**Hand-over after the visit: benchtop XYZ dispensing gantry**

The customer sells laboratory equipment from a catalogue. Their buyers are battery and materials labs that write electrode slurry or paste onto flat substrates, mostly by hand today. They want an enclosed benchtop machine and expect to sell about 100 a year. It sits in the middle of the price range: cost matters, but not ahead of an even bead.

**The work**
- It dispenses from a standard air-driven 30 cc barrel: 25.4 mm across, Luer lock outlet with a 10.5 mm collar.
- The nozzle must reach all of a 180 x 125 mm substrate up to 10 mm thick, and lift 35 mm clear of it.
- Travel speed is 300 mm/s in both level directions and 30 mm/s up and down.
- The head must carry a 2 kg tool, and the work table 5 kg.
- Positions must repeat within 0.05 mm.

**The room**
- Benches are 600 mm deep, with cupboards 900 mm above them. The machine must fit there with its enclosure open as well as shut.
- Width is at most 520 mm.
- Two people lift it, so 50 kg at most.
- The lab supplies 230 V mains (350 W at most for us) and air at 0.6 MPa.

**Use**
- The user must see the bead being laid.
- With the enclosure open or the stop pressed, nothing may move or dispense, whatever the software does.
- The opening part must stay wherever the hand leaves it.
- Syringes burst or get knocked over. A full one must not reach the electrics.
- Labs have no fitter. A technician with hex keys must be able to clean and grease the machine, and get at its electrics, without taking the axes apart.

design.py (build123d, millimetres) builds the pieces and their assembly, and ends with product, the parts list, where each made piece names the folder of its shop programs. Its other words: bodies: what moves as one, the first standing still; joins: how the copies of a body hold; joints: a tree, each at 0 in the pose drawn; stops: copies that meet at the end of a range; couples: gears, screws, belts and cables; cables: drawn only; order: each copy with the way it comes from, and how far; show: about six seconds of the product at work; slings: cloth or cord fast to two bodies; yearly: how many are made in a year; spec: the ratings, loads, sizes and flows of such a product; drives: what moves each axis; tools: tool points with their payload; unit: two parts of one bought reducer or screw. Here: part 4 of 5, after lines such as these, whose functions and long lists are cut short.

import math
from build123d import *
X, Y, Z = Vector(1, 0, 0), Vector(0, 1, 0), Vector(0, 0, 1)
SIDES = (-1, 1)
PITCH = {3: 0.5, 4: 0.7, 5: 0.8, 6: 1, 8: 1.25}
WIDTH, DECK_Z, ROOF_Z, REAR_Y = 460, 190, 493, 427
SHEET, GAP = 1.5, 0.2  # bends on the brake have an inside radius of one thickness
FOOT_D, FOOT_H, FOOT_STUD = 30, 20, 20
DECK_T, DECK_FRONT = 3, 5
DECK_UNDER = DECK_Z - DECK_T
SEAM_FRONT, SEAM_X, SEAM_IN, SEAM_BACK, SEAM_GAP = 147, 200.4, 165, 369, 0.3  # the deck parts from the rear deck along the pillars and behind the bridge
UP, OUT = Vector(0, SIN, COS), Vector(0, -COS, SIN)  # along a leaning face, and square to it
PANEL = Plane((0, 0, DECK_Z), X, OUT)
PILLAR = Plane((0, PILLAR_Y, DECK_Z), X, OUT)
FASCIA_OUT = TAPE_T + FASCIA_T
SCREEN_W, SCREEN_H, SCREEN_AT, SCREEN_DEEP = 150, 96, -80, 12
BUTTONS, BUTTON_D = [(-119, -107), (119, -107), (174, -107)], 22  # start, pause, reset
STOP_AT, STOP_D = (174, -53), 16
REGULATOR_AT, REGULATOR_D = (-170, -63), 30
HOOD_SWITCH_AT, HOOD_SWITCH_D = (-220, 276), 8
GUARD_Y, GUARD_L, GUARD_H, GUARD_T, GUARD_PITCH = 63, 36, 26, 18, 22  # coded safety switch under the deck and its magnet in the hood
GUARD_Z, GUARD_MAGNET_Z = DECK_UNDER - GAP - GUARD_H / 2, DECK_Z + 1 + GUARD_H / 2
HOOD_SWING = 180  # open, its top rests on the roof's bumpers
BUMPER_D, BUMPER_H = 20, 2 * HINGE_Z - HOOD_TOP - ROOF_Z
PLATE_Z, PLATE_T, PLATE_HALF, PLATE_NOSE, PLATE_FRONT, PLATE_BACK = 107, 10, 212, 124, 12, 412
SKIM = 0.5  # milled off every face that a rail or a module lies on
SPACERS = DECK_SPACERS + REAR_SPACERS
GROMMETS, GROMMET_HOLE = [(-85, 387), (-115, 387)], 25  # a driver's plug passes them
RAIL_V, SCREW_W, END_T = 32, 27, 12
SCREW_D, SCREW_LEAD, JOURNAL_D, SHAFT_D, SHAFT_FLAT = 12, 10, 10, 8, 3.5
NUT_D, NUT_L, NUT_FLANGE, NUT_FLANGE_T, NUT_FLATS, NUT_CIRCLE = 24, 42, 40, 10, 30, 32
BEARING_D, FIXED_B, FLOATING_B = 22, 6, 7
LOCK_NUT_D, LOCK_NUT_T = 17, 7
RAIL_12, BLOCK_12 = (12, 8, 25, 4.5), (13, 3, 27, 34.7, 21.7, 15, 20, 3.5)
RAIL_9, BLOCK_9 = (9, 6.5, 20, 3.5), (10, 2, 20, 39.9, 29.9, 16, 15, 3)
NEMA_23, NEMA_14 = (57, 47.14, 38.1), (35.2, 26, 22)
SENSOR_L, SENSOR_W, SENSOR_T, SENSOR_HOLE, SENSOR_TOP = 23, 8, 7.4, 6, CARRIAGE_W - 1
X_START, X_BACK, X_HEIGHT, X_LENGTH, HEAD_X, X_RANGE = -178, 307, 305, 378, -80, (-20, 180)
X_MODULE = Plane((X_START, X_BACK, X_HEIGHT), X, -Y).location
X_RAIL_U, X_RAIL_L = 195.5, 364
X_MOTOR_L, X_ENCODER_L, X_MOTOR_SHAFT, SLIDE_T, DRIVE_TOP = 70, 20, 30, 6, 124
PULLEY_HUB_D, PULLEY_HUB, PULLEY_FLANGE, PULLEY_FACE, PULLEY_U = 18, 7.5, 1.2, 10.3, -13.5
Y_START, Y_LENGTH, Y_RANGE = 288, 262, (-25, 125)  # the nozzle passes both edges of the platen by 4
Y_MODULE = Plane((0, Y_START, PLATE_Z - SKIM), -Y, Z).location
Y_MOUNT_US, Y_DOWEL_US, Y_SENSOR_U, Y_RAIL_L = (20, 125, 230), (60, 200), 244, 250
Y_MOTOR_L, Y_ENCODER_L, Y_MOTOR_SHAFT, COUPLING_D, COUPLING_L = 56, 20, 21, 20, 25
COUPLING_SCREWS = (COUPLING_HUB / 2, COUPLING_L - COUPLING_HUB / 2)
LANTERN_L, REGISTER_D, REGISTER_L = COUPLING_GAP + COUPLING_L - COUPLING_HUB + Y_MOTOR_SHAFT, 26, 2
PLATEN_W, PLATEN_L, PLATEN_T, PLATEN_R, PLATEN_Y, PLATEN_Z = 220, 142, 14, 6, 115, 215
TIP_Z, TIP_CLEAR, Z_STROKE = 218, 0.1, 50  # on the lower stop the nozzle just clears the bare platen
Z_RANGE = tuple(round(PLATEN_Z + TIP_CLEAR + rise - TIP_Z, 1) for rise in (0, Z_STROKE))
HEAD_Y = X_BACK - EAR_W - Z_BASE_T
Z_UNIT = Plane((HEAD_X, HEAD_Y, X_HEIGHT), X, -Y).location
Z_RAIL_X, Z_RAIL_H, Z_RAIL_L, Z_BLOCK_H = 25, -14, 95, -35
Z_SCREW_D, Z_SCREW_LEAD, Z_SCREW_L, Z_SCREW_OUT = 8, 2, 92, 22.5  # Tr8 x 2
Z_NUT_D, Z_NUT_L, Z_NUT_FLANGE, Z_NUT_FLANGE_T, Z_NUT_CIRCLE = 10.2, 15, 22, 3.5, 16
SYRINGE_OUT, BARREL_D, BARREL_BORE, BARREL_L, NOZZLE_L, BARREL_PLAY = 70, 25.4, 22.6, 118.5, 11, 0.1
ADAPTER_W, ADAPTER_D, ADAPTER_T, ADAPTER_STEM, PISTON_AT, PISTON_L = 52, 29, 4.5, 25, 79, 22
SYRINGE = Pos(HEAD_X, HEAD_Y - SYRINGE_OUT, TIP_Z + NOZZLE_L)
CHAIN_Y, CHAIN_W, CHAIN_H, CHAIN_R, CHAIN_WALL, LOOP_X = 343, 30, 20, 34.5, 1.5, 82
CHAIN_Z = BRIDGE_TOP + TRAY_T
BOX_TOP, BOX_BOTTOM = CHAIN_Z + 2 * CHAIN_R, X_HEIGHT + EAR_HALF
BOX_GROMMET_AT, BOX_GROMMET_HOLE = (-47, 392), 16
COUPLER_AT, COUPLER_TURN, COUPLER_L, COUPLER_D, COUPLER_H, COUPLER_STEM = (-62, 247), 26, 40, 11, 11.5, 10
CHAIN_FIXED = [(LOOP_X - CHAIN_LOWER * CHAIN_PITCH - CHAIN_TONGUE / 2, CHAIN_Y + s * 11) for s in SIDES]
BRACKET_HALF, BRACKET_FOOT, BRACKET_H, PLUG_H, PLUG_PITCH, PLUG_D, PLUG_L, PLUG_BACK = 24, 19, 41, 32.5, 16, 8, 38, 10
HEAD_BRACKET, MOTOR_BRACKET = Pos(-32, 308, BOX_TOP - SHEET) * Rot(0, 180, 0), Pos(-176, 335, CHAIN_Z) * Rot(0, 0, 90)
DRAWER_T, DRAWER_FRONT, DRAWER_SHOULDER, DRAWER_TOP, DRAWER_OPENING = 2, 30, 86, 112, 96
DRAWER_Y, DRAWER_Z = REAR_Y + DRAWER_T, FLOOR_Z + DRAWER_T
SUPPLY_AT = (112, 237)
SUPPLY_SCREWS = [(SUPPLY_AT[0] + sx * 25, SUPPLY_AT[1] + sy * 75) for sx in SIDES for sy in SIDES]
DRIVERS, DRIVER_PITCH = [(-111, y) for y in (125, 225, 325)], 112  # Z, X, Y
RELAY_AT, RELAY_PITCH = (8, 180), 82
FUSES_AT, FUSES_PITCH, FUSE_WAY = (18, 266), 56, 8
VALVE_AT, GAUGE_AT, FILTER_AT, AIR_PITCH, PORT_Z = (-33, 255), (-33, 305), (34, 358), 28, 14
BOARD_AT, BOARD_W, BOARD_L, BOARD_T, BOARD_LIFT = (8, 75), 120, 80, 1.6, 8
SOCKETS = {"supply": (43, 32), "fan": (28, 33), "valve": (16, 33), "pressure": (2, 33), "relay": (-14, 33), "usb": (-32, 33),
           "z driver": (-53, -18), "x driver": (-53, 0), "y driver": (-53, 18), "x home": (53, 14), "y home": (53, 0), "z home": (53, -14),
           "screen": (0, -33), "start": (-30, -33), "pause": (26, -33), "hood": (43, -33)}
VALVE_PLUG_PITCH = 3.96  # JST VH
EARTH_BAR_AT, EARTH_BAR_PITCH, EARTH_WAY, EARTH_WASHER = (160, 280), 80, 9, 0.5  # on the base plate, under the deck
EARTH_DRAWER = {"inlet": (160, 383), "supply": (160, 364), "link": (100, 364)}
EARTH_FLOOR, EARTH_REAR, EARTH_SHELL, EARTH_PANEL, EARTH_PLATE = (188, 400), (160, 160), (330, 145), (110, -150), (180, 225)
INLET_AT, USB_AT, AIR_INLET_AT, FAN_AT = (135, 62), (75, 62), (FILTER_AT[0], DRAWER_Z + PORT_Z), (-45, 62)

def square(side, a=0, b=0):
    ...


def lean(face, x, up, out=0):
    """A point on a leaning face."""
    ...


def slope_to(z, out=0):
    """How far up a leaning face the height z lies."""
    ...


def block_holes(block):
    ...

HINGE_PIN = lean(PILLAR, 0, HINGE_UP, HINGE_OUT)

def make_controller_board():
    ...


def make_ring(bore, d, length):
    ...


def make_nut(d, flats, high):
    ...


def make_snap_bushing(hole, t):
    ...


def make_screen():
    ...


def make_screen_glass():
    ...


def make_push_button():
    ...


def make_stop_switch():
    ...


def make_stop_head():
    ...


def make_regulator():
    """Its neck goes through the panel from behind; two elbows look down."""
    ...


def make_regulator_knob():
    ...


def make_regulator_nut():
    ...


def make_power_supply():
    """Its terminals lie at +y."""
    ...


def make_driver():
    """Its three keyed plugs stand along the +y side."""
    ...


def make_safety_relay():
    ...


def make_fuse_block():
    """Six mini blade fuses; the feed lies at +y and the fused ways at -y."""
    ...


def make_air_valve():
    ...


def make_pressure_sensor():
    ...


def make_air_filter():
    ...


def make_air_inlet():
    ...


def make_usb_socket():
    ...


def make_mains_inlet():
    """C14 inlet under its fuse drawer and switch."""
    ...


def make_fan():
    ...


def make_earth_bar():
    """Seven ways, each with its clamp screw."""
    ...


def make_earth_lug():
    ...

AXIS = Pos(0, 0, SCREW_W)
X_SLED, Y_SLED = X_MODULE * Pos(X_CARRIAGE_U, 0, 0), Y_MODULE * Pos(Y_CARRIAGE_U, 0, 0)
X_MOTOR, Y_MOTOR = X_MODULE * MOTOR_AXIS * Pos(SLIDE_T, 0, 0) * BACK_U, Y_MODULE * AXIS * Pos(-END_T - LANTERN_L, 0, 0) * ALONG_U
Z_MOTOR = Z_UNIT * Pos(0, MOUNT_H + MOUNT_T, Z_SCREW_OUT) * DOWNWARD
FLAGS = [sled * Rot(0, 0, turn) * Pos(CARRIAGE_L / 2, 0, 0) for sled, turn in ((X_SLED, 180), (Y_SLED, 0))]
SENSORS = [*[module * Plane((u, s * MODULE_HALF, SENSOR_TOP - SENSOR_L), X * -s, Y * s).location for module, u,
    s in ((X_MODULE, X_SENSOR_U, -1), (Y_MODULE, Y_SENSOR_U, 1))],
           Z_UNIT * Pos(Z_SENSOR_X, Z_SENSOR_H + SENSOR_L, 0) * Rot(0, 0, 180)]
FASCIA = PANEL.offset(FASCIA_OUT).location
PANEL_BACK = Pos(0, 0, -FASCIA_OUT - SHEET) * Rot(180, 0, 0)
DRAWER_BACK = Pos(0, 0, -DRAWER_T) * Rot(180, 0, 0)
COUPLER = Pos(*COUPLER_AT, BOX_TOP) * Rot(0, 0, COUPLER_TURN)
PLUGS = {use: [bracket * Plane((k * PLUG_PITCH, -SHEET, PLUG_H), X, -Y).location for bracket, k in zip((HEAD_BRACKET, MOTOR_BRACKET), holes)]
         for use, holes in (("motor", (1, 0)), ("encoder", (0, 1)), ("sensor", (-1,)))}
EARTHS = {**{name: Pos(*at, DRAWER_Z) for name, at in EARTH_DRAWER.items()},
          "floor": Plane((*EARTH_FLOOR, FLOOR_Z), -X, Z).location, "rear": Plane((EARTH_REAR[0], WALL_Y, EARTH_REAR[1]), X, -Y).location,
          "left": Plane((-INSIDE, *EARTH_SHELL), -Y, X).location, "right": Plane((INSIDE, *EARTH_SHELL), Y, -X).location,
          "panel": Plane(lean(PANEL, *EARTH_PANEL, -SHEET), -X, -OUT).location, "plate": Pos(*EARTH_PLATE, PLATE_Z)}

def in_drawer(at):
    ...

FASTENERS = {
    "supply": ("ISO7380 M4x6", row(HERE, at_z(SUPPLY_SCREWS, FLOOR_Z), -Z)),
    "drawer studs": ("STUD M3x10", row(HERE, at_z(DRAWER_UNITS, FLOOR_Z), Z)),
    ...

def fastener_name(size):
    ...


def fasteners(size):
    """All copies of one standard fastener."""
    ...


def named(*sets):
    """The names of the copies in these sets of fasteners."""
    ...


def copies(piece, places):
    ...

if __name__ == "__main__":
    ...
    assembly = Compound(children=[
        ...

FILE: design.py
        *copies(make_snap_bushing(GROMMET_HOLE, DECK_T), [Pos(*at, DECK_Z) for at in GROMMETS]),  # Deck grommet
        PANEL.location * Pos(0, SCREEN_AT) * make_screen(),  # Touch screen-1
        PANEL.location * Pos(0, SCREEN_AT) * make_screen_glass(),  # Screen glass-1
        *copies(make_push_button(), [FASCIA * Pos(at) for at in BUTTONS]),  # Push button
        *copies(make_nut(BUTTON_D, 25, 3), [FASCIA * Pos(at) * PANEL_BACK for at in BUTTONS]),  # Push button nut
        FASCIA * Pos(STOP_AT) * make_stop_switch(),  # Emergency stop-1
        FASCIA * Pos(STOP_AT) * make_stop_head(),  # Emergency stop head-1
        FASCIA * Pos(STOP_AT) * PANEL_BACK * make_nut(STOP_D, 19, 3),  # Emergency stop nut-1
        FASCIA * Pos(REGULATOR_AT) * make_regulator(),  # Regulator-1
        FASCIA * Pos(REGULATOR_AT) * make_regulator_knob(),  # Regulator knob-1
        FASCIA * Pos(REGULATOR_AT) * make_regulator_nut(),  # Regulator nut-1
        Pos(*SUPPLY_AT, DRAWER_Z) * make_power_supply(),  # Power supply-1
        *copies(make_driver(), [Pos(*at, DRAWER_Z) for at in DRIVERS]),  # Stepper driver
        Pos(*RELAY_AT, DRAWER_Z) * make_safety_relay(),  # Safety relay-1
        Pos(*FUSES_AT, DRAWER_Z) * make_fuse_block(),  # Fuse block-1
        Pos(*BOARD_AT, DRAWER_Z + BOARD_LIFT) * make_controller_board(),  # Controller board-1
        Pos(*VALVE_AT, DRAWER_Z) * make_air_valve(),  # Air valve-1
        Pos(*GAUGE_AT, DRAWER_Z) * make_pressure_sensor(),  # Pressure sensor-1
        Pos(*FILTER_AT, DRAWER_Z) * make_air_filter(),  # Air filter-1
        in_drawer(AIR_INLET_AT) * make_air_inlet(),  # Air inlet-1
        in_drawer(AIR_INLET_AT) * DRAWER_BACK * make_nut(14, 17, 4),  # Air inlet nut-1
        in_drawer(USB_AT) * make_usb_socket(),  # USB socket-1
        in_drawer(USB_AT) * DRAWER_BACK * make_nut(22, 25, 3),  # USB socket nut-1
        in_drawer(INLET_AT) * make_mains_inlet(),  # Mains inlet-1
        in_drawer(FAN_AT) * DRAWER_BACK * make_fan(),  # Fan-1
        Pos(*EARTH_BAR_AT, PLATE_Z) * Rot(0, 0, 90) * make_earth_bar(),  # Earth bar-1
        *copies(make_ring(4.3, 8, EARTH_WASHER), EARTHS.values()),  # Toothed washer
        *copies(make_earth_lug(), [place * Pos(0, 0, EARTH_WASHER) for place in EARTHS.values()]),  # Earth lug
        *fasteners("CLINCH M3"),  # Clinch nut M3
        *fasteners("ISO10511 M3"),  # Nylon-insert nut M3
        *fasteners("ISO10511 M4"),  # Nylon-insert nut M4
        *fasteners("ISO10642 M3x6"),  # Countersunk screw M3x6
        *fasteners("ISO10642 M3x8"),  # Countersunk screw M3x8
        *fasteners("ISO10642 M3x16"),  # Countersunk screw M3x16
        *fasteners("ISO10642 M4x10"),  # Countersunk screw M4x10
        *fasteners("ISO10642 M4x12"),  # Countersunk screw M4x12
        *fasteners("ISO10642 M5x25"),  # Countersunk screw M5x25
        *fasteners("ISO2338 3x8"),  # Dowel 3x8
        *fasteners("ISO2338 4x12"),  # Dowel 4x12
        *fasteners("ISO4026 M4x5"),  # Set screw M4x5
        *fasteners("ISO4026 M4x6"),  # Set screw M4x6
        *fasteners("ISO4026 M6x10"),  # Set screw M6x10
        *fasteners("ISO4762 M3x5"),  # Cap screw M3x5
        *fasteners("ISO4762 M3x6"),  # Cap screw M3x6
        *fasteners("ISO4762 M3x8"),  # Cap screw M3x8
        *fasteners("ISO4762 M3x10"),  # Cap screw M3x10
        *fasteners("ISO4762 M3x12"),  # Cap screw M3x12
        *fasteners("ISO4762 M3x16"),  # Cap screw M3x16
        *fasteners("ISO4762 M3x20"),  # Cap screw M3x20
        *fasteners("ISO4762 M3x35"),  # Cap screw M3x35
        *fasteners("ISO4762 M4x8"),  # Cap screw M4x8
        *fasteners("ISO4762 M4x10"),  # Cap screw M4x10
        *fasteners("ISO4762 M4x12"),  # Cap screw M4x12
        *fasteners("ISO4762 M4x16"),  # Cap screw M4x16
        *fasteners("ISO4762 M4x18"),  # Cap screw M4x18
        *fasteners("ISO4762 M4x30"),  # Cap screw M4x30
        *fasteners("ISO4762 M4x55"),  # Cap screw M4x55
        *fasteners("ISO4762 M5x16"),  # Cap screw M5x16
        *fasteners("ISO4762 M8x25"),  # Cap screw M8x25
        *fasteners("ISO4762 M8x50"),  # Cap screw M8x50
        *fasteners("ISO4762 M8x70"),  # Cap screw M8x70
        *fasteners("ISO7089 M4"),  # Washer M4
        *fasteners("ISO7380 M3x4"),  # Button screw M3x4
        *fasteners("ISO7380 M3x5"),  # Button screw M3x5
        *fasteners("ISO7380 M3x6"),  # Button screw M3x6
        *fasteners("ISO7380 M3x8"),  # Button screw M3x8
        *fasteners("ISO7380 M4x6"),  # Button screw M4x6
        *fasteners("ISO7380 M4x10"),  # Button screw M4x10
        *fasteners("ISO7380 M4x16"),  # Button screw M4x16
        *fasteners("ISO7380 M4x35"),  # Button screw M4x35
        *fasteners("STANDOFF M3x10"),  # Clinch standoff M3x10
        *fasteners("STUD M3x8"),  # Clinch stud M3x8
        *fasteners("STUD M3x10"),  # Clinch stud M3x10
        *fasteners("STUD M3x25"),  # Clinch stud M3x25
        *fasteners("STUD M4x10"),  # Clinch stud M4x10
    ])

# ---------------------------------------------------------------- product
ALUMINIUM, EXTRUSION, ALUMINIUM_SHEET, STEEL = "aluminium 6061-T6", "aluminium 6063-T6", "aluminium 5052-H32", "steel DC01"
WHITE, BLACK, GREEN, SILVER, ANODISED = "#efede8 paint", "#28282b paint", "#58c795 paint", "aluminium", "#232326 anodised"
MADE = {
    "Floor": (STEEL, WHITE), "Left shell": (STEEL, WHITE), "Right shell": (STEEL, WHITE), "Left wall": (STEEL, BLACK), "Right wall": (STEEL, BLACK),
    "Left grip": ("PA12", GREEN), "Right grip": ("PA12", GREEN), "Front panel": (STEEL, GREEN), "Fascia": ("acrylic", "#0b0c0d plastic"),
    "Deck": (ALUMINIUM_SHEET, "#45464b paint"),
    "Rear wall": (STEEL, "#4d504f paint"), "Roof": (STEEL, WHITE), "Header": (ALUMINIUM, WHITE), "Hood": (ALUMINIUM_SHEET, WHITE),
    "Hood corner": (ALUMINIUM_SHEET, WHITE), "Hood window": ("acrylic", "clear"),
    "Leg": ("free-cutting steel 11SMnPb30", "nickel"), "Post": ("free-cutting steel 11SMnPb30", "nickel"), "Base plate": (ALUMINIUM, ANODISED),
    "Post cap": (ALUMINIUM, ANODISED), "Beam": (ALUMINIUM, ANODISED),
    "X base": (EXTRUSION, SILVER), "Y base": (EXTRUSION, SILVER), "X cover": (EXTRUSION, SILVER), "Y cover": (EXTRUSION, SILVER),
    "X drive plate": (ALUMINIUM, SILVER), "Y drive plate": (ALUMINIUM, SILVER), "Idle plate": (ALUMINIUM, SILVER), "Bearing housing": (ALUMINIUM, SILVER),
    "Carriage": (ALUMINIUM, SILVER),
    "Motor slide": (ALUMINIUM, SILVER), "Belt cover": (ALUMINIUM, SILVER), "Coupling housing": (ALUMINIUM, SILVER),
    "Saddle": (ALUMINIUM, ANODISED), "Platen support": (ALUMINIUM, ANODISED), "Platen": (ALUMINIUM, SILVER),
    "Z base": (ALUMINIUM, ANODISED), "Z motor mount": (ALUMINIUM, ANODISED), "Z slide": (ALUMINIUM, ANODISED),
    "Z front plate": (ALUMINIUM, "#3a3838 anodised"), "Syringe holder": (ALUMINIUM, "#3a3838 anodised"),
    "Cable box": (STEEL, BLACK), "Chain tray": (STEEL, BLACK), "Controller board": ("FR4", "green plastic"),
    "Belt hatch": (STEEL, WHITE), "Hood strike": (STEEL, WHITE), "Home flag": (STEEL, BLACK), "Stop block": (ALUMINIUM, SILVER),
    "Rear deck": (ALUMINIUM_SHEET, "#45464b paint"), "Drawer": ("galvanised steel DX51D", "zinc steel"), "Plug bracket": (STEEL, BLACK),
}


def bought(name, material, finish, grams, *threads, **more):
    return {"bought": name, "material": material, "finish": finish, "grams": grams, **({"threads": list(threads)} if threads else {}), **more}


def thread(male, d, z0, z1, pitch=None, at=(0, 0)):
    return {"male": male, "d": d, "pitch": pitch or PITCH[d], "from": [*at, z0], "to": [*at, z1]}


def panel_nut(d, pitch, grams, high=3, material="brass", finish="nickel"):
    return bought(f"panel nut M{d} x {pitch}", material, finish, grams, thread(False, d, 0, high, pitch))


def block_threads(block):
    return [thread(False, 3, block[0], block[0] - block[7], at=at) for at in block_holes(block)]


def ball_screw(axis, length, grams):
    name = f"ball screw and nut 12 x 10, thread {length - 5} long, 4.6 kN"
    return {axis + " ball screw": bought(name, "bearing steel", "bright steel", grams, thread(True, SCREW_D, FIXED_B, length + 1, SCREW_LEAD),
        thread(True, JOURNAL_D, -FIXED_B - LOCK_NUT_T - 0.5, 1.5 - FIXED_B, 1)),
            axis + " ball nut": bought(name, "bearing steel", "grey steel", 140, thread(False, SCREW_D, NUT_FLANGE_T - NUT_L, NUT_FLANGE_T, SCREW_LEAD))}


def stepper(axis, length, torque, stator, rotor):
    name = f"closed-loop stepper motor NEMA 23, 57 x {length}, shaft 8, {torque} N m, 24 V 3 A, with 1000-line encoder"
    return {axis + " motor caps": bought(name, "aluminium", "aluminium", 110), axis + " motor stator": bought(name, "steel", "#1c1c1e paint", stator),
            axis + " motor encoder": bought(name, "PA6", "black plastic", 60), axis + " motor rotor": bought(name, "steel", "bright steel", rotor)}


def lead_connector(use, poles, amperes):
    return {use + " socket": bought(f"M8 panel socket, keyed, {poles} poles, {amperes} A", "brass", "nickel", 6, thread(True, PLUG_D, 0, -PLUG_BACK, 0.5),
                thread(True, PLUG_D, 2, 9, 1)),
            use + " plug": bought(f"M8 cable plug, keyed, {poles} poles, {amperes} A", "PA6", "black plastic", 6, thread(False, PLUG_D, 4, 9, 1))}


Z_STEPPER = "closed-loop lead screw stepper motor NEMA 14, 35 x 40, Tr8 x 2, 0.2 N m, 24 V 1.5 A, with encoder"
SYRINGE_SET = "dispensing syringe 30 cc, filled with electrode slurry, with piston, air adapter and Luer lock nozzle"
HINGE, FOOT = "torque hinge 80 x 62, 4.5 N m, for M4", "machine foot, rubber 30 x 20 on an M8 stud 20 long"
THRUST, FLOATING = "angular contact ball bearing 7900, 10 x 22 x 6, ground for pairing", "BEARING 608"
GUIDE_12, GUIDE_9 = "carriage for miniature profile rail 12, standard, 2.84 kN", "carriage for miniature profile rail 9, long, 2.55 kN"
SCREEN, STOP, REGULATOR = "serial touch screen 7 inch, 24 V 4 W", "emergency stop button 16 mm, 22 mm head, twist release, 2 NC, 3 A", "air pressure regulator for panel mounting, 0.02 to 0.6 MPa, 6 mm elbows"
BOUGHT = {
    "Hinge fixed leaf": bought(HINGE, "stainless steel 304", "stainless steel", 75), "Hinge moving leaf": bought(HINGE, "stainless steel 304", "stainless steel", 60),
    "Hood bumper": bought(f"self-adhesive rubber bumper {BUMPER_D} x {BUMPER_H}", "rubber", "black rubber", 3),
    "Catch magnet": bought("bar magnet 38 x 10 x 3 with two countersunk holes", "neodymium", "#e4e0cf paint", 8),
    "Hood switch": bought("inductive hood switch M8, 24 V, 4 mm range", "PBT", "black plastic", 8, thread(True, HOOD_SWITCH_D, 0, -26, 1)),
    "Hood switch nut": panel_nut(HOOD_SWITCH_D, 1, 1.3),
    "Guard switch": bought("coded magnetic safety switch 36 x 26 x 13 with spacer, 2 NC, 24 V, on within 5 mm, off beyond 15", "PBT", "#c8202c plastic", 30),
    "Guard magnet": bought("coded actuator 36 x 26 x 13 with spacer, for a magnetic guard interlock", "PBT", "#c8202c plastic", 25),
    "Foot": bought(FOOT, "rubber", "black rubber", 13), "Foot stud": bought(FOOT, "steel", "zinc steel", 18, thread(True, 8, 0, FOOT_STUD)),
    "Deck spacer": bought("hexagon standoff M3 x 80, male and female", "brass", "nickel", 17, thread(True, 3, 0, -6),
        thread(False, 3, DECK_UNDER - PLATE_Z, DECK_UNDER - PLATE_Z - 8)),
    "X rail": bought(f"miniature profile rail 12, {X_RAIL_L} long", "bearing steel", "ground steel", 237),
    "Y rail": bought(f"miniature profile rail 12, {Y_RAIL_L} long", "bearing steel", "ground steel", 163),
    "Z rail": bought(f"miniature profile rail 9, {Z_RAIL_L} long", "bearing steel", "ground steel", 34),
    "Guide block": bought(GUIDE_12, "bearing steel", "ground steel", 33, *block_threads(BLOCK_12)),
    "Guide block seals": bought(GUIDE_12, "rubber NBR", "#c8202c plastic", 1),
    "Z block": bought(GUIDE_9, "bearing steel", "grey steel", 25, *block_threads(BLOCK_9)), "Z block seals": bought(GUIDE_9, "rubber NBR", "#c8202c plastic", 1),
    **lead_connector("Motor", 4, 4), **lead_connector("Encoder", 6, 1.5), **lead_connector("Sensor", 3, 4), "Socket nut": panel_nut(PLUG_D, 0.5, 0.8, 2.5),
    "Buffer": bought("polyurethane push-in buffer 10 x 16 with a barbed stem", "TPU", "#8fae2e plastic", 1.7),
    **ball_screw("X", X_LENGTH, 330), **ball_screw("Y", Y_LENGTH, 235), **stepper("X", X_MOTOR_L, 1.6, 600, 230), **stepper("Y", Y_MOTOR_L, 1.2, 420, 170),
    "Thrust bearing inner ring": bought(THRUST, "bearing steel", "bright steel", 3), "Thrust bearing outer ring": bought(THRUST, "bearing steel", "bright steel", 7),
    "Floating bearing inner ring": {"bought": FLOATING}, "Floating bearing outer ring": {"bought": FLOATING},
    "Circlip": bought("external circlip DIN 471 for shaft 8", "spring steel", "blackened steel", 0.2, flexible=True),
    "Lock nut": bought("bearing lock nut M10 x 1", "steel", "blackened steel", 7, thread(False, JOURNAL_D, 0, LOCK_NUT_T, 1)),
    "Pulley": bought("timing pulley HTD 3M, 20 teeth, 9 mm belt, bore 8", "aluminium 6061", "aluminium", 11,
        {"male": False, "d": 4, "pitch": PITCH[4], "from": [SHAFT_D / 2, 0, PULLEY_HUB / 2], "to": [PULLEY_HUB_D / 2, 0, PULLEY_HUB / 2]}),
    "Belt": bought("timing belt round-tooth 3 mm, 9 wide, endless, 234 long, 78 teeth", "rubber", "black rubber", 4.6, flexible=True),
    "Coupling": bought("beam coupling 20 x 25, bores 8 and 8, 2.5 N m", "aluminium 7075", "aluminium", 17,
                       *[{"male": False, "d": 4, "pitch": PITCH[4], "from": [SHAFT_D / 2, 0, z], "to": [COUPLING_D / 2, 0, z]} for z in COUPLING_SCREWS]),
    "Home sensor": bought("flat inductive proximity switch 8 x 7.4 x 23, 24 V, NPN, 2.5 mm range", "PBT", "black plastic", 5),
    "Z motor": bought(Z_STEPPER, "steel", "#242426 paint", 250, *[thread(False, 3, 0, -4.5, at=at) for at in square(NEMA_14[1])]),
    "Z lead screw": bought(Z_STEPPER, "stainless steel 303", "bright steel", 70, thread(True, Z_SCREW_D, 4, Z_SCREW_L, Z_SCREW_LEAD)),
    "Z nut": bought("flanged lead screw nut Tr8 x 2", "bronze", "bronze", 12, thread(False, Z_SCREW_D, Z_NUT_FLANGE_T - Z_NUT_L, Z_NUT_FLANGE_T, Z_SCREW_LEAD)),
    "Barrel": bought(SYRINGE_SET, "PP", "clear", 12), "Piston": bought(SYRINGE_SET, "HDPE", "#ebe4e0 plastic", 2),
    "Air adapter": bought(SYRINGE_SET, "acetal (POM)", "#f7e81c plastic", 9),
    "Adapter plug": bought(SYRINGE_SET, "acetal (POM)", "#ebe4e0 plastic", 6), "Adapter seal": bought(SYRINGE_SET, "rubber EPDM", "black rubber", 0.4),
    "Nozzle": bought(SYRINGE_SET, "brass", "brass", 2),
    "Slurry": bought(SYRINGE_SET, "paste", "#1a1b1d plastic", 38),
    "Air coupler": bought("bulkhead elbow M10 with twist coupling for 6 mm tube", "acetal (POM)", "white plastic", 7, thread(True, COUPLER_STEM, 0, -12, 1)),
    "Air coupler nut": panel_nut(COUPLER_STEM, 1, 2),
    "Drag chain": bought("drag chain 20 x 30, bend radius 34.5, 15 links, end brackets with strain relief", "PA6", "#1b1b1d plastic", 48, flexible=True),
    "Box grommet": bought("rubber grommet for a 16 mm hole, 16 x 12, 1.5 mm panel", "rubber", "black rubber", 1, flexible=True),
    "Chain grommet": bought("nylon snap bushing for a 25 mm hole in a 1.5 mm panel", "PA6", "black plastic", 1, flexible=True),
    "Deck grommet": bought("nylon snap bushing for a 25 mm hole in a 3 mm panel", "PA6", "black plastic", 1.1, flexible=True),
    "Touch screen": bought(SCREEN, "aluminium", "#8c9094 paint", 230), "Screen glass": bought(SCREEN, "glass", "#161c24 plastic", 80),
    "Push button": bought("panel push button 22 mm, momentary, flush, 5 A", "stainless steel 304", "stainless steel", 34, thread(True, BUTTON_D, 0, -16, 1)),
    "Push button nut": panel_nut(BUTTON_D, 1, 5),
    "Emergency stop": bought(STOP, "aluminium", "aluminium", 20, thread(True, STOP_D, 0, -14, 1)),
    "Emergency stop head": bought(STOP, "PC", "#d3242c plastic", 3), "Emergency stop nut": panel_nut(STOP_D, 1, 3),
    "Regulator": bought(REGULATOR, "aluminium", "#e6e3da paint", 170, thread(True, REGULATOR_D, -FASCIA_OUT - SHEET, 9, 1.5)),
    "Regulator knob": bought(REGULATOR, "acetal (POM)", "#e6e3da plastic", 10),
    "Regulator nut": panel_nut(REGULATOR_D, 1.5, 3, 7, "acetal (POM)", "#e6e3da plastic"),
    "Power supply": bought("switch-mode supply in a case 215 x 115 x 30, 230 V to 24 V, 350 W, 14.6 A", "aluminium", "aluminium", 760,
        *[thread(False, 4, 0, 4.5, at=(x - SUPPLY_AT[0], y - SUPPLY_AT[1])) for x, y in SUPPLY_SCREWS]),
    "Stepper driver": bought("closed-loop stepper driver 24 V, 5 A peak, with keyed plugs", "aluminium", "black paint", 280),
    "Safety relay": bought("safety relay 24 V 2 W, two channels, manual reset, 4 NO 8 A and 1 NC", "PA6", "#e8c51c plastic", 210),
    "Fuse block": bought("fuse block with negative bar for 6 mini blade fuses, 32 V 30 A, fitted 5, 5, 3, 2 and 1 A", "PA6", "black plastic", 70),
    "Air valve": bought("solenoid air valve 3/2, normally closed, 24 V 2 W, 0.7 MPa, with silencer", "aluminium", "aluminium", 70),
    "Pressure sensor": bought("in-line pressure sensor 0 to 1 MPa, 5 V", "PBT", "grey plastic", 25),
    "Air filter": bought("in-line air filter 5 um, 1 MPa, 6 mm ports", "PC", "grey plastic", 45),
    "Air inlet": bought("push-in bulkhead fitting M14 for 6 mm tube", "brass", "nickel", 22, thread(True, 14, 0, -14, 1)), "Air inlet nut": panel_nut(14, 1, 3, 4),
    "USB socket": bought("USB-B panel socket 22 mm", "PA6", "black plastic", 15, thread(True, 22, 0, -22, 1)), "USB socket nut": panel_nut(22, 1, 5),
    "Mains inlet": bought("IEC appliance inlet with switch and fuse, C14, 10 A, screwed, fuse T4A", "PA6", "black plastic", 30),
    "Fan": bought("axial fan 60 x 60 x 25, 24 V 2 W, 38 m3/h", "PBT", "black plastic", 64),
    "Earth bar": bought("brass earth bar, 7 ways for 2.5 mm2", "brass", "brass", 70), "Earth lug": bought("ring terminal M4 for 1.5 mm2", "copper", "tin", 1),
    "Toothed washer": bought("serrated lock washer DIN 6798 A 4.3", "spring steel", "zinc steel", 0.14),
}


def some(name, *numbers):
    return [f"{name}-{n}" for n in numbers or (1,)]


def each(*names):
    return [name + "-1" for name in names]


def blocks(first):
    return some("Guide block", *range(first, first + 4)) + some("Guide block seals", *range(first, first + 4))


def motor(axis):
    return each(*[f"{axis} motor {part}" for part in ("caps", "stator", "encoder", "rotor")])


def spindle(axis, n):
    return each(axis + " ball screw") + some("Thrust bearing inner ring", 2 * n - 1, 2 * n) + some("Floating bearing inner ring", n) + some("Circlip",
        n) + some("Lock nut", n)


def connectors(half, bracket):
    return [f"{use.title()} {half}-{bracket}" for use, places in PLUGS.items() if len(places) >= bracket]


SOCKET_NUTS = {1: some("Socket nut", 1, 3, 5), 2: some("Socket nut", 2, 4)}
SYRINGE_PARTS = each("Barrel", "Slurry", "Piston", "Air adapter", "Adapter plug", "Adapter seal", "Nozzle")
Z_GUIDES = some("Z block", 1, 2) + some("Z block seals", 1, 2)
BODIES = {
    "frame": each("Floor"),
    "y table": some("Carriage", 2) + blocks(5) + each("Y ball nut", "Saddle", "Platen") + some("Platen support", 1, 2) + some("Home flag", 2)
    + named("y blocks", "y nut", "y flag", "y ear dowels", "supports", "saddle", "platen", "jacks"),
    "x carriage": (blocks(1) + each("Carriage", "X ball nut", "Home flag", "Z base", "Z motor mount", "Z motor", "Cable box", "Box grommet",
        "Chain grommet", "Air coupler", "Air coupler nut", "Plug bracket") + some("Z rail", 1, 2) + some("Home sensor", 3)
                   + connectors("socket", 1) + connectors("plug", 1) + SOCKET_NUTS[1]
                   + named("x blocks", "x nut", "x flag", "x ear dowels", "z base", "z rails", "z keepers", "z sensor", "z motor", "z mount", "box", "box nuts",
                           "box studs", "head bracket", "chain head")),
    "z slide": (Z_GUIDES + each("Z nut", "Z slide", "Z front plate", "Syringe holder") + SYRINGE_PARTS
                + named("z target", "wings", "z nut", "z front", "holder", "pinch")),
    "x screw": spindle("X", 1) + some("Pulley", 1) + named("screw pulley"),
    "x rotor": each("X motor rotor") + some("Pulley", 2) + named("motor pulley"),
    "y screw": spindle("Y", 2) + each("Coupling", "Y motor rotor") + named("coupling"),
    "z screw": each("Z lead screw"),
    "hood": (each("Hood", "Hood window", "Guard magnet") + some("Hood corner", 1, 2) + some("Hood strike", 1, 2) + some("Hinge moving leaf", 1, 2)
             + named("moving leaves", "hood nuts", "guard magnet studs", "guard magnet nuts")),
}


def xyz(point):
    return [round(c, 3) + 0 for c in Vector(point)]


def joint(name, kind, on, moves, place, axis, **more):
    return {"name": name, "type": kind, "on": on, "moves": moves, "at": xyz(place.position), "axis": xyz(axis), **more}


JOINTS = [
    joint("x", "slide", "frame", "x carriage", X_SLED * AXIS, X, range=list(X_RANGE)),
    joint("y", "slide", "frame", "y table", Y_SLED * AXIS, Y, range=list(Y_RANGE)),
    joint("z", "slide", "x carriage", "z slide", Z_UNIT * Pos(0, Z_BLOCK_H, Z_SCREW_OUT), Z, range=list(Z_RANGE)),
    joint("x screw", "hinge", "frame", "x screw", X_MODULE * AXIS, X),
    joint("x rotor", "hinge", "frame", "x rotor", X_MOTOR, X),
    joint("y screw", "hinge", "frame", "y screw", Y_MODULE * AXIS, Y),
    joint("z screw", "hinge", "x carriage", "z screw", Z_MOTOR, Z),
    joint("hood", "hinge", "frame", "hood", Pos(HINGE_PIN), X, range=[0, HOOD_SWING], holds_by=each("Hinge fixed leaf", "Hinge moving leaf")),
]
STOPS = [("x", X_RANGE[0], "Carriage-1", "Buffer-9"), ("x", X_RANGE[1], "X ball nut-1", "Buffer-10"),
         ("y", Y_RANGE[0], "Carriage-2", "Buffer-7"), ("y", Y_RANGE[1], "Carriage-2", "Buffer-5"),
         ("z", Z_RANGE[0], "Z slide-1", "Z base-1"), ("z", Z_RANGE[1], "Z slide-1", "Z base-1"),
         ("hood", 0, "Hood-1", "Hood bumper-1"), ("hood", HOOD_SWING, "Hood strike-1", "Catch magnet-1")]

PRESSED = {"Floor": ("floor earth stud", "floor nuts"), "Front panel": ("screen studs", "panel earth stud", "panel nuts"),
           "Drawer": ("drawer studs", "board posts", "inlet nuts", *[name + " earth stud" for name in EARTH_DRAWER]), "Rear wall": ("drawer nuts", "rear earth stud"),
           "Left shell": ("left shell nuts", "left earth stud"), "Right shell": ("right shell nuts", "right earth stud", "guard studs"),
           "Left wall": ("left wall nuts", "left pillar nuts"), "Right wall": ("right wall nuts", "right pillar nuts"),
           "Roof": ("roof nuts",), "Chain tray": ("tray nuts", "tray studs"), "Cable box": ("box nuts", "box studs"), "Hood": ("guard magnet studs",)}
DOWELLED = {"Base plate-1": ("y dowels",), "Beam-1": ("x dowels",), "Post cap-1": ("cap dowel 1",), "Post cap-2": ("cap dowel 2",),
            "X base-1": ("x drive dowels", "x idle dowels"), "Y base-1": ("y drive dowels", "y idle dowels"),
            "Carriage-1": ("x ear dowels",), "Carriage-2": ("y ear dowels",)}
BUFFER_SEATS = [plate for plate in ("X drive plate-1", "Idle plate-1", "Y drive plate-1", "Idle plate-2") for _ in SIDES] + some("Stop block", 1, 2)
JOINS = ([[a + "-1", b + "-1", "glue"] for a, b in (("Left grip", "Left wall"), ("Right grip", "Right wall"), ("Fascia", "Front panel"),
    ("Hood window", "Hood"))]
         + [[bumper, "Roof-1", "glue"] for bumper in some("Hood bumper", 1, 2)] + [[strike, "Hood-1", "glue"] for strike in some("Hood strike", 1, 2)]
         + [[pin, host + "-1", "press"] for host, sets in PRESSED.items() for pin in named(*sets)]
         + [[pin, host, "press"] for host, sets in DOWELLED.items() for pin in named(*sets)]
         + [["Barrel-1", "Syringe holder-1", "clamp"]]
         + [[f"Buffer-{k + 1}", host, "press"] for k, host in enumerate(BUFFER_SEATS)]
         + [[corner, "Hood-1", "weld"] for corner in some("Hood corner", 1, 2)]
         + [["Regulator knob-1", "Regulator-1", "press"]]
         + [[grommet, "Cable box-1", "snap"] for grommet in each("Box grommet", "Chain grommet")]
         + [[grommet, "Rear deck-1", "snap"] for grommet in some("Deck grommet", 1, 2)])


# ---------------------------------------------------------------- order of assembly
def put(what, way, travel):
    return [{"put": each(what) if isinstance(what, str) else what, "from": xyz(way), "travel": travel}]


def fasten(*sets, room=8):
    """Each fastener comes along its own axis; clinch studs and standoffs are pressed in from the side of their heads."""
    steps = []
    for key in sets:
        size, places = FASTENERS[key]
        ways = {}
        for name, place in zip(named(key), places):
            ways.setdefault(tuple(xyz(Plane(place).z_dir * (-1 if size.startswith(("STUD", "STANDOFF")) else 1))), []).append(name)
        steps += [step for way, names in ways.items() for step in put(names, way, int(size.split()[1].lstrip("M").split("x")[-1]) + room)]
    return steps


def group(name, first, steps, *moves):
    """Built aside, then brought in; the moves run from its place outward."""
    return [{"group": name, "steps": [{"put": [first]}] + steps}, {"put": ["@" + name], "path": [xyz(move) for move in moves]}]


def clinch(host):
    return fasten(*PRESSED[host])


def earth(name):
    n, way = list(EARTHS).index(name) + 1, Plane(EARTHS[name]).z_dir
    return put(some("Toothed washer", n), way, 15) + put(some("Earth lug", n), way, 15) + fasten("plate earth" if name == "plate" else name + " earth nut")


def bracket_steps(n, bracket, nuts):
    up, back = Plane(bracket).z_dir, Plane(bracket).y_dir
    return put(some("Plug bracket", n), up, 15) + fasten(nuts) + put(connectors("socket", n), -back, 15) + put(SOCKET_NUTS[n], back, 15)


def wall_nuts(side, s):
    return fasten(side + " wall nuts") + [{"put": named(side + " pillar nuts"), "path": [xyz(X * -s * 5), xyz(UP * 130)]}]


def bearing(kind, n):
    return some(kind + " bearing inner ring", n) + some(kind + " bearing outer ring", n)


def module_steps(axis, n, module, length, stops=([], [])):
    """The nut's screws stay snug until both end plates are on; the nut is then run to the idle end, and tightened before the cover goes on."""
    a, u, w = axis.lower(), Plane(module).x_dir, Plane(module).z_dir
    return (fasten(a + " dowels") + put(axis + " base", w, 30) + fasten(a + " base", a + " drive dowels", a + " idle dowels")
            + put(some("Home sensor", n), Plane(SENSORS[n - 1]).z_dir, 15) + fasten(a + " sensor") + stops[0]
            + put(some(axis + " rail", 1, 2), w, 15) + fasten(a + " rails")
            + put(blocks(4 * n - 3), u, length) + group(a + " sled", f"Carriage-{n}", put(some("Home flag", n), Plane(FLAGS[n - 1]).x_dir, 25)
                + fasten(a + " flag", a + " ear dowels"), w * 40) + fasten(a + " blocks")
            + put(each(axis + " ball screw", axis + " ball nut"), u, length + 60) + fasten(a + " nut") + stops[1]
            + put(some("Bearing housing", n), -u, 60) + put(bearing("Thrust", 2 * n - 1), -u, 50) + put(bearing("Thrust", 2 * n), -u, 50)
            + put(some("Lock nut", n), -u, 40)
            + put(bearing("Floating", n), u, 20) + put(some("Circlip", n), u, 10)
            + group(a + " idle end", f"Idle plate-{n}", put(some("Buffer", 4 * n - 1, 4 * n), -u, 12), u * 40) + fasten(a + " idle end"))


FOUR = (1, 2, 3, 4)
X_STOP_STEPS = [group(f"x stop {n}", f"Stop block-{n}", put(some("Buffer", 8 + n), X * -s, 12), X * s * 130) + fasten(f"x stop {n}") for n, s in zip((1, 2), SIDES)]
ORDER = (
    [{"put": each("Floor")}] + clinch("Floor") + earth("floor")
    + put(some("Foot", *FOUR) + some("Foot stud", *FOUR), -Z, 30) + put(some("Leg", *FOUR), Z, 30)
    + group("y axis", "Base plate-1", earth("plate") + put("Earth bar", Z, 20) + fasten("earth bar") + module_steps("Y", 2, Y_MODULE, Y_LENGTH)
            + group("y drive", "Y drive plate-1", put(some("Buffer", 5, 6), -Y, 12), Y * 35, Z * 70) + fasten("y drive end", "y housing") + put("Y cover", Z, 20)
            + fasten("y cover")
            + put("Coupling", Y, 30) + put("Coupling housing", Y, 50) + put(motor("Y"), Y, 40) + fasten("y motor", "coupling")
            + put(some("Post", *FOUR), Z, 20) + fasten("posts"), Z * 60) + fasten("legs")
    + put(some("Deck spacer", *range(1, len(SPACERS) + 1)), Z, 15)
    + group("table", "Saddle-1", put(some("Platen support", 1, 2), Z, 20) + fasten("supports"), Z * 40) + fasten("saddle")
    + group("panel", "Front panel-1", clinch("Front panel") + earth("panel") + put("Fascia", OUT, 20) + put(each("Touch screen", "Screen glass"), -OUT, 30)
        + fasten("screen nuts")
            + put(some("Push button", 1, 2, 3) + each("Emergency stop", "Emergency stop head"), OUT, 50)
            + put(some("Push button nut", 1, 2, 3) + each("Emergency stop nut"), -OUT, 45)
            + put(each("Regulator", "Regulator knob"), -OUT, 50) + put("Regulator nut", OUT, 35), -Y * 100) + fasten("front foot")
    + group("rear deck", "Rear deck-1", put(some("Deck grommet", 1, 2), Z, 15), Z * 120)
    + put("Platen", Z, 20) + fasten("jacks", "platen") + put("Deck", -Y, SEAM_BACK + 10) + fasten("deck")
    + put(some("Post cap", 1, 2), Z, 20) + fasten("front caps", "rear caps", "cap dowel 1", "cap dowel 2") + put("Beam", -Y, 20) + fasten("beam")
    + module_steps("X", 1, X_MODULE, X_LENGTH, X_STOP_STEPS)
    + put("Z base", -Y, 20) + fasten("z base") + put(some("Z rail", 1, 2), -Y, 15) + fasten("z rails") + put(Z_GUIDES, Z, 110) + fasten("z keepers")
    + put(some("Home sensor", 3), -Y, 15) + fasten("z sensor")
    + group("z sled", "Z slide-1", fasten("z target"), -Y * 30) + fasten("wings") + put("Z nut", Z, 20) + fasten("z nut")
    + group("z drive", "Z motor mount-1", put(each("Z motor", "Z lead screw"), Z, 110) + fasten("z motor"), Z * 110) + fasten("z mount")
    + put("Z front plate", -Y, 20) + fasten("z front") + put("Syringe holder", -Y, 20) + fasten("holder")
    + group("tray", "Chain tray-1", clinch("Chain tray") + bracket_steps(2, MOTOR_BRACKET, "motor bracket"), Z * 25) + fasten("tray")
    + put("Drag chain", Z, 40) + fasten("chain foot", room=90)
    + group("box", "Cable box-1", clinch("Cable box") + put("Box grommet", -Y, 12) + put("Chain grommet", Z, 12) + put("Air coupler", Z, 20)
        + put("Air coupler nut", -Z, 18) + bracket_steps(1, HEAD_BRACKET, "head bracket"), X * 72, -Y * 200) + fasten("box", "chain head", room=90)
    + [{"put": connectors("plug", 1), "path": [xyz(-Y * 8), xyz(-X * 120)]}]
    + group("x drive", "Motor slide-1", put(motor("X"), X, 40) + fasten("x motor") + put(some("Pulley", 2), -X, 30) + fasten("motor pulley")
            + put("X drive plate", -X, 40) + fasten("slide washers", "motor slide") + put(some("Buffer", 1, 2), X, 12), -X * 130)
            + fasten("x drive end", "x housing") + put("X cover", X, X_LENGTH + 2 * END_T + 10) + fasten("x cover")
    + put(connectors("plug", 2), X, 12)
    + put("Pulley", -X, 30) + fasten("screw pulley") + [{"put": each("Belt"), "in_place": "wound"}] + put("Belt cover", -X, 35) + fasten("belt cover")
    + group("left liner", "Left wall-1", wall_nuts("left", -1) + put("Left grip", -X, 35) + put("Hood switch", OUT, 35)
        + [{"put": each("Hood switch nut"), "path": [xyz(-OUT * 25), xyz(X * 40)]}], Z * 4, -X * 60)
    + group("right liner", "Right wall-1", wall_nuts("right", 1) + put("Right grip", X, 35), Z * 4, X * 60) + fasten("wall feet", room=320)
    + put(some("Catch magnet", 1, 2), OUT, 10) + fasten("magnets")
    + [step for s, side in zip(SIDES, ("left", "right")) for step in group(side + " side", side.title() + " shell-1", clinch(side.title() + " shell")
        + earth(side) + (put("Guard switch", -X, 30) + fasten("guard nuts") if s > 0 else []), X * s * 70) + fasten(side + " shell side", side + " shell deck")]
    + put("Belt hatch", -X, 15) + fasten("hatch")
    + group("top", "Roof-1", clinch("Roof") + put("Header", OUT, 20) + fasten("header", "header nuts") + put(some("Hood bumper", 1, 2), Z, 15), Z * 60)
    + fasten("roof", "header ends")
    + group("back", "Rear wall-1", clinch("Rear wall") + earth("rear"), Y * 60) + fasten("rear")
    # The frame's leads and tubes are plugged in from above while the drawer stands behind the case
    + group("electrics", "Drawer-1", clinch("Drawer") + earth("inlet") + earth("supply") + earth("link")
            + put(each("Mains inlet", "USB socket", "Air inlet"), Y, 45) + fasten("inlet")
            + put(each("USB socket nut", "Air inlet nut", "Fan"), -Y, 35) + fasten("fan", "fan nuts") + put("Power supply", Z, 40) + fasten("supply")
            + put(some("Stepper driver", 1, 2, 3) + each("Safety relay", "Fuse block", "Air valve", "Pressure sensor", "Air filter"), Z, 50)
            + fasten("drawer units", room=50) + put("Controller board", Z, 30) + fasten("board"), Y * (DRAWER_Y - DRAWER_FRONT + 5)) + fasten("drawer")
    + put(some("Hinge fixed leaf", 1, 2) + some("Hinge moving leaf", 1, 2), OUT, 15) + fasten("fixed leaves")
    + group("lid", "Hood-1", clinch("Hood") + [{"put": some("Hood corner", n), "path": [xyz(UP * 120 - X * s * 40), xyz(OUT * 160)]} for n, s in zip((1, 2), SIDES)]
        + put(each("Hood window") + some("Hood strike", 1, 2), OUT, 20) + put("Guard magnet", -X, 30) + fasten("guard magnet nuts"), Y * 5, UP * 60)
    + fasten("moving leaves", "hood nuts")
    + put(SYRINGE_PARTS, Z, 80) + fasten("pinch")
)


# ---------------------------------------------------------------- cables and tubes
def cable(d, finish, *way):
    """A run through corners, each rounded to 3.5 diameters; a body's name says what carries the corners after it."""
    body, corners = "frame", []
    for item in way:
        if isinstance(item, str):
            body = item
        else:
            corners.append((body, Vector(item)))
    runs = [b - a for (_, a), (_, b) in zip(corners, corners[1:])]
    through = [(*corners[0], runs[0])]
    for (body, at), before, after in zip(corners[1:], runs, runs[1:]):
        cut = 3.5 * d * math.tan(math.radians(before.get_angle(after)) / 2)
        through += [(body, at - before.normalized() * cut, before), (body, at + after.normalized() * cut, after)]
    through.append((*corners[-1], runs[-1]))
    return {"d": d, "finish": finish, "through": [[body, xyz(at), xyz(run.normalized())] for body, at, run in through]}


def rise(terminal, z):
    """Straight up or down from a terminal to the height z."""
    return [terminal, (terminal[0], terminal[1], z)]


def drop(terminal, z):
    return rise(terminal, z)[::-1]


def socket(name, pin=0):
    return (BOARD_AT[0] + SOCKETS[name][0] + pin * VALVE_PLUG_PITCH / 2, BOARD_AT[1] + SOCKETS[name][1], DRAWER_Z + BOARD_LIFT + BOARD_T)


def supply_terminal(k):
    return (SUPPLY_AT[0] + (k - 4) * 9.5, SUPPLY_AT[1] + 99, DRAWER_Z + 16)


def driver_plug(axis, use):
    x, y = DRIVERS["zxy".index(axis)]
    return (x + {"signal": -34, "encoder": -2, "motor": 23, "power": 42}[use], y + 31, DRAWER_Z + 20)


def relay_terminal(x, side):
    return (RELAY_AT[0] + x, RELAY_AT[1] + side * 29, DRAWER_Z + 20)


def fuse_way(k):
    return (FUSES_AT[0] + (k - 2.5) * FUSE_WAY, FUSES_AT[1] - 14, DRAWER_Z + 18)


def service_loop(side, z, start=45):
    """Back along the outside of the legs, where the lead is tied, and forward again to the drawer's nose; this last run turns over as the drawer comes out."""
    return [(side * 206, start, z), (side * 206, 325, z), (side * 160, 325, z), (side * 160, 110, z)]


def at_plug(use, n, run):
    """Out of a plug's tail, or with a negative run out of its socket's back."""
    end = PLUG_L if run > 0 else -PLUG_BACK
    return [(PLUGS[use][n - 1] * Pos(0, 0, end + s)).position for s in (0, run)]


def air_port(at, y):
    return (at[0], at[1] + y, DRAWER_Z + PORT_Z)


def behind_panel(at, depth, tail):
    return [lean(PANEL, *at, FASCIA_OUT - depth), lean(PANEL, *at, FASCIA_OUT - depth - tail)]


def regulator_port(side, z):
    x, out = REGULATOR_AT[0] + side * 28, -SHEET - 34
    return [lean(PANEL, x, REGULATOR_AT[1] - 10, out), lean(PANEL, x, slope_to(z, out), out)]


def up_through(grommet, dx, dy, z0, z1):
    return [(GROMMETS[grommet][0] + dx, GROMMETS[grommet][1] + dy, z) for z in (z0, z1)]


def through_chain(d, finish, lane, hole, below, above):
    """From under the base plate through a deck grommet and the drag chain into the cable box."""
    y, low = CHAIN_Y + lane, CHAIN_Z + CHAIN_H / 2
    riser = up_through(0, *hole, below[-1][2], low + 5)
    foot = cable(d, finish, *below, *riser, (riser[0][0], y - 9, low + 3), (CHAIN_FIXED[0][0] - 8, y, low), (LOOP_X, y, low))
    head = cable(d, finish, (LOOP_X, y, low + 2 * CHAIN_R), "x carriage", *above)
    return {**foot, "through": foot["through"] + [["frame", [LOOP_X + CHAIN_R, y, low + CHAIN_R], [0, 0, 1]]] + head["through"]}


def lug(name, run=0):
    """Where the wire enters an earth lug, or that far before it."""
    return (EARTHS[name] * Pos(-14 - run, 0, EARTH_WASHER + 2)).position


def earth_wire(way, z, *onward):
    return cable(2.6, EARTH_COLOUR, *rise((EARTH_BAR_AT[0], EARTH_BAR_AT[1] + way * EARTH_WAY, PLATE_Z + 10), z), *onward)


GREY, DARK, AIR, EARTH_COLOUR = "grey plastic", "black rubber", "#3c7fd0 plastic", "#7fb52a plastic"
L1, L2, L3, L4, L5 = 65, 71, 77, 83, 89  # layers between the electrics and the base plate
TAB_Y, TAB_Z = DRAWER_Y - 32, INLET_AT[1] - 15
X_LEADS = [(X_START + SLIDE_T + X_MOTOR_L + u, X_BACK - SCREW_W + NEMA_23[0] / 2, CHAIN_Z + PLUG_H) for u in (-5, 5)]
Y_LEADS = [(x, Y_START + END_T + LANTERN_L + Y_MOTOR_L + u, PLATE_Z - SKIM + SCREW_W - NEMA_23[0] / 2) for x, u in ((-4, -5), (4, 5))]
Z_LEADS = [(HEAD_X + NEMA_14[0] / 2, HEAD_Y - Z_SCREW_OUT - 3, z) for z in (390, 394.5)]
HOME_LEADS = [tuple((place * Pos(0, 0, SENSOR_T / 2)).position) for place in SENSORS]
ADAPTER_TOP = (SYRINGE * Pos(0, 0, BARREL_L + ADAPTER_STEM)).position
SYRINGE_TUBE = [("x carriage", (COUPLER * Pos(0, 6 - COUPLER_L, COUPLER_H)).position, -Plane(COUPLER).y_dir), ("z slide", (-28, 184, 416), (-1, -4, -9)),
                ("z slide", (-56, 174, 403), (-9, -3, 0)), ("z slide", ADAPTER_TOP + Z * 8, -Z), ("z slide", ADAPTER_TOP, -Z)]
GX, GZ = BOX_GROMMET_AT
UPPER = CHAIN_Z + CHAIN_H / 2 + 2 * CHAIN_R
BEHIND, BESIDE = PLATE_BACK + 6, PLATE_HALF + 6  # the gaps round the base plate
CABLES = [
    # mains, all on the drawer: live, neutral, and earth to a stud of its own; the supply and the earth bar have theirs beside it
    cable(2.6, "brown plastic", (INLET_AT[0] + 7, TAB_Y, TAB_Z), (INLET_AT[0] + 7, 375, TAB_Z), (150, 355, L1), *drop(supply_terminal(8), L1)),
    cable(2.6, "blue plastic", (INLET_AT[0] - 7, TAB_Y, TAB_Z), (INLET_AT[0] - 7, 382, TAB_Z), (140, 360, L2), *drop(supply_terminal(7), L2)),
    cable(2.6, EARTH_COLOUR, (INLET_AT[0], TAB_Y, TAB_Z + 4), (INLET_AT[0], lug("inlet").Y, TAB_Z + 4), lug("inlet", 11), lug("inlet")),
    cable(2.6, EARTH_COLOUR, *rise(supply_terminal(6), L1), *drop(tuple(lug("supply", 15)), L1), lug("supply")),
    earth_wire(3, 135, (160, BEHIND + 1, 135), (160, BEHIND + 1, L5), (140, 200, L5), (75, 200, L5), *drop(tuple(lug("link", 28)), L5), lug("link")),
    # from the earth bar to each metal part; the rear wall's wire has 150 of slack
    earth_wire(2, 172, (165, BEHIND, 172), (lug("left").X, BEHIND, 172), lug("left")),
    earth_wire(1, EARTH_REAR[1], (154, 215, EARTH_REAR[1]), (130, 215, EARTH_REAR[1]), lug("rear", 16), lug("rear")),
    earth_wire(0, 131, (lug("floor", 15).X, EARTH_BAR_AT[1], 131), *drop(tuple(lug("floor", 15)), 131), lug("floor")),
    earth_wire(-1, EARTH_SHELL[1], lug("right", 45), lug("right")),
    earth_wire(-2, 138, (BESIDE + 5, 260, 138), (BESIDE + 5, 40, 138), (BESIDE, 0, 50), lug("panel", 30), lug("panel")),
    earth_wire(-3, 135, *drop(tuple(lug("plate", 21)), 135), lug("plate")),
    # 24 V, two cores each: supply to fuse block, one fused way to each of the relay's drive contacts, to its coil and to the board
    cable(6, "red plastic", *rise(supply_terminal(2), L2), *drop((FUSES_AT[0], FUSES_AT[1] + 14, DRAWER_Z + 18), L2)),
    *[cable(d, "red plastic", *rise(fuse_way(k), L1), *drop(relay_terminal(k * FUSE_WAY - 2, 1), L1)) for k, d in enumerate((5, 5, 5, 4))],
    cable(4, "red plastic", *rise(fuse_way(5), L2), *drop(socket("supply"), L2)),
    cable(5, "red plastic", *rise(relay_terminal(-26, -1), L1), *drop(driver_plug("z", "power"), L1)),
    cable(5, "red plastic", *rise(relay_terminal(-26, 1), L2), *drop(driver_plug("x", "power"), L2)),
    cable(5, "red plastic", *rise(relay_terminal(-14, 1), L2), *drop(driver_plug("y", "power"), L2)),
    # safety circuit: stop button and guard switch, two channels each, and the reset button go to the relay; its valve and monitor contacts to the board
    cable(4, "yellow plastic", *behind_panel(STOP_AT, 34, 20), (STOP_AT[0], 34, L3), *service_loop(1, L3), *drop(relay_terminal(26, -1), L3)),
    cable(4, "yellow plastic", (BESIDE - 1, GUARD_Y, GUARD_Z - GUARD_H / 2), (BESIDE - 1, GUARD_Y, L5), *service_loop(1, L5, 110), *drop(relay_terminal(16, -1), L5)),
    cable(3, GREY, *behind_panel(BUTTONS[2], 37, 20), *service_loop(1, L2), *drop(relay_terminal(6, -1), L2)),
    cable(4, GREY, *rise(socket("relay"), L1), *drop(relay_terminal(-6, -1), L1)),
    # step, direction and alarm
    *[cable(4, GREY, *rise(socket(axis + " driver"), z), *drop(driver_plug(axis, "signal"), z)) for axis, z in zip("zxy", (L1, L1, L2))],
    # motors and encoders; the X and Y leads loop forward, so that the drawer can come right out
    *[cable(5, DARK, lead, (lead[0], *tuple(at_plug(use, 2, 1)[0])[1:]), at_plug(use, 2, 1)[0]) for lead, use in zip(X_LEADS, ("motor", "encoder"))],
    *[cable(5, DARK, *at_plug(use, 2, -run), (at_plug(use, 2, -run)[1].X, y, z0), *up_through(1, 2.2, dy, z0, z), (x, 350, z), (x, 170, z),
            (driver_plug("x", use)[0], 170, z), *drop(driver_plug("x", use), z))
      for use, run, y, z0, dy, x, z in (("motor", 25, 378, 397, -3, -130, L5), ("encoder", 18, 392, 388, 3, -150, L5))],
    *[cable(5, DARK, *rise(lead, L4), (lead[0], y, L4), (driver_plug("y", use)[0], y, L4), *drop(driver_plug("y", use), L4))
      for lead, use, y in zip(Y_LEADS, ("motor", "encoder"), (215, 207))],
    *[through_chain(4, DARK, lane, hole, rise(driver_plug("z", use), L3), [(x, CHAIN_Y + lane, UPPER), (x, CHAIN_Y + lane, GZ), *at_plug(use, 1, -6)[::-1]])
      for use, lane, hole, x in (("motor", 2, (-3.4, -1.6), -56), ("encoder", 6.5, (-1.9, 3.2), -52))],
    *[cable(4, DARK, "x carriage", lead, (GX, lead[1], lead[2]), (GX, HEAD_Y + 10, lead[2]), *at_plug(use, 1, 7)[::-1]) for lead, use in zip(Z_LEADS, ("motor", "encoder"))],
    # home sensors, and the hood switch in the pillar
    cable(2.5, DARK, HOME_LEADS[0], Y * 8 + HOME_LEADS[0], Y * 24 - Z * 24 + HOME_LEADS[0], *up_through(1, -3.4, -2, 215, L3), (-20, 235, L3),
        *drop(socket("x home"), L3)),
    cable(2.5, DARK, *rise(HOME_LEADS[1], PLATE_Z + 2), (HOME_LEADS[1][0], 0, PLATE_Z + 2), (HOME_LEADS[1][0], 0, L4), (80, 25, L4), *service_loop(1, L4),
        *drop(socket("y home"), L4)),
    through_chain(2.5, DARK, -1.5, (2.2, 3.8), rise(socket("z home"), L5), [(-49, CHAIN_Y - 1.5, UPPER), (-49, CHAIN_Y - 1.5, GZ + 8), *at_plug("sensor", 1, -8)[::-1]]),
    cable(2.5, DARK, "x carriage", *at_plug("sensor", 1, 9), (GX + 3.5, HEAD_Y + 10, GZ), (GX + 3.5, HEAD_Y - 14, GZ), (GX - 3, HEAD_Y - 14, GZ - 20),
        (GX - 16, HEAD_Y - 2.5, GZ - 22), (HEAD_X, HEAD_Y - 2.5, GZ - 22), HOME_LEADS[2]),
    cable(3, DARK, lean(PILLAR, *HOOD_SWITCH_AT, -26), lean(PILLAR, *HOOD_SWITCH_AT, -42), (HOOD_SWITCH_AT[0], 414, 440), (HOOD_SWITCH_AT[0], 414, 235),
        (-140, 414, 235), *up_through(1, -3, 2.6, 235, L5), (10, 230, L5), *drop(socket("hood"), L5)),
    # panel, valve, pressure sensor, fan, USB
    cable(4, GREY, *behind_panel((0, SCREEN_AT - 36), FASCIA_OUT + SHEET + SCREEN_DEEP, 30), (-40, 40, L1), *service_loop(-1, L1), (-80, 42, L1), *drop(socket("screen"), L1)),
    cable(3, GREY, *behind_panel(BUTTONS[0], 37, 20), *service_loop(-1, L2), *drop(socket("start"), L2)),
    cable(3, GREY, *behind_panel(BUTTONS[1], 37, 20), *service_loop(1, L1), *drop(socket("pause"), L1)),
    *[cable(1.6, finish, *rise((VALVE_AT[0] + s, VALVE_AT[1], DRAWER_Z + 40), L3), *drop(socket("valve", s), L3)) for s, finish in zip(SIDES, ("red plastic", DARK))],
    cable(3, GREY, *rise((*GAUGE_AT, DRAWER_Z + 26), L1), (-12, 275, L1), (-12, 190, L1), (8, 160, L1), *drop(socket("pressure"), L1)),
    cable(3, DARK, (FAN_AT[0] + 29, REAR_Y - 25, FAN_AT[1]), (FAN_AT[0] + 29, 365, FAN_AT[1]), (0, 300, L2), *drop(socket("fan"), L2)),
    cable(4, DARK, (USB_AT[0], DRAWER_Y - 22, USB_AT[1]), (USB_AT[0], 375, USB_AT[1]), (60, 300, L3), *drop(socket("usb"), L3)),
    # air, 6 mm tube
    cable(6, AIR, air_port((AIR_INLET_AT[0], DRAWER_Y), -22), air_port(FILTER_AT, 21)),
    cable(6, AIR, air_port(FILTER_AT, -21), *rise(air_port(FILTER_AT, -50), L4), (FILTER_AT[0], 110, L4), *service_loop(-1, L4)[::-1], *regulator_port(1, L4)[::-1]),
    cable(6, AIR, *regulator_port(-1, L3), *service_loop(-1, L3), (-45, 110, L3), *drop(air_port(GAUGE_AT, 38), L4), air_port(GAUGE_AT, 9)),
    cable(6, AIR, air_port(GAUGE_AT, -9), air_port(VALVE_AT, 12)),
    through_chain(6, AIR, -6.5, (2.2, -1.6), [air_port(VALVE_AT, -12), air_port(VALVE_AT, -95), (-58, 160, L5), (-75, 300, L3)],
                  [(-56, CHAIN_Y - 6.5, UPPER), (-56, CHAIN_Y - 6.5, 380), (-30, 271, 380), (*COUPLER_AT, 380), (*COUPLER_AT, BOX_TOP - 12)]),
    {"d": 6, "finish": "#d5d8d8 plastic", "through": [[body, xyz(at), xyz(Vector(way).normalized())] for body, at, way in SYRINGE_TUBE]},
]

BLACK_SCREWS = [FASTENERS[key][0] for key in ("deck", "platen", "jacks", "z base", "wings", "pinch", "tray")]
STROKE, BEAD_STEP, LIFT, BEAD_Z = 160, 50, 25, round(PLATEN_Z + 0.3 - TIP_Z, 1)
product = {
    "name": "Benchtop XYZ dispensing gantry",
    "yearly": 100,
    "pieces": {**{name: {"folder": name.lower().replace(" ", "_"), "material": material, "finish": finish} for name, (material, finish) in MADE.items()},
               **BOUGHT, **{fastener_name(size): {"bought": size, "finish": "blackened steel" if size in BLACK_SCREWS else "ground steel" if "2338" in size else "zinc steel"}
                            for size, _ in FASTENERS.values()}},
    "bodies": BODIES,
    "joins": JOINS,
    "joints": JOINTS,
    "stops": [{"joint": name, "at": at, "between": [a, b]} for name, at, a, b in STOPS],
    "couples": [{"follows": "x screw", "drive": "x", "ratio": -360 / SCREW_LEAD, "between": each("X ball screw", "X ball nut"), "unit": True},
                {"follows": "x rotor", "drive": "x screw", "between": some("Pulley", 1, 2), "belt": "Belt-1"},
                {"follows": "y screw", "drive": "y", "ratio": -360 / SCREW_LEAD, "between": each("Y ball screw", "Y ball nut"), "unit": True},
                {"follows": "z screw", "drive": "z", "ratio": -360 / Z_SCREW_LEAD, "between": each("Z lead screw", "Z nut"), "unit": True}],
    # Thrust is 2 pi x torque x efficiency / lead: 0.85 for the ball screws, 0.3 for the lead screw; rated at half the holding torque.
    # That holds to a third of top speed; at top speed a stepper gives about a third of it.
    "drives": [{"joint": "x", "by": each("X motor stator", "X motor rotor"), "rated": 420, "peak": 840, "speed": 300},
               {"joint": "y", "by": each("Y motor stator", "Y motor rotor"), "rated": 320, "peak": 640, "speed": 300},
               {"joint": "z", "by": each("Z motor", "Z lead screw"), "rated": 90, "peak": 180, "speed": 30}],
    "tools": [{"on": "Nozzle-1", "at": [HEAD_X, HEAD_Y - SYRINGE_OUT, TIP_Z], "payload_kg": 2}, {"on": "Platen-1", "at": [0, PLATEN_Y, PLATEN_Z], "payload_kg": 5}],
    "slings": [["Drag chain-1", "frame", "x carriage"]],
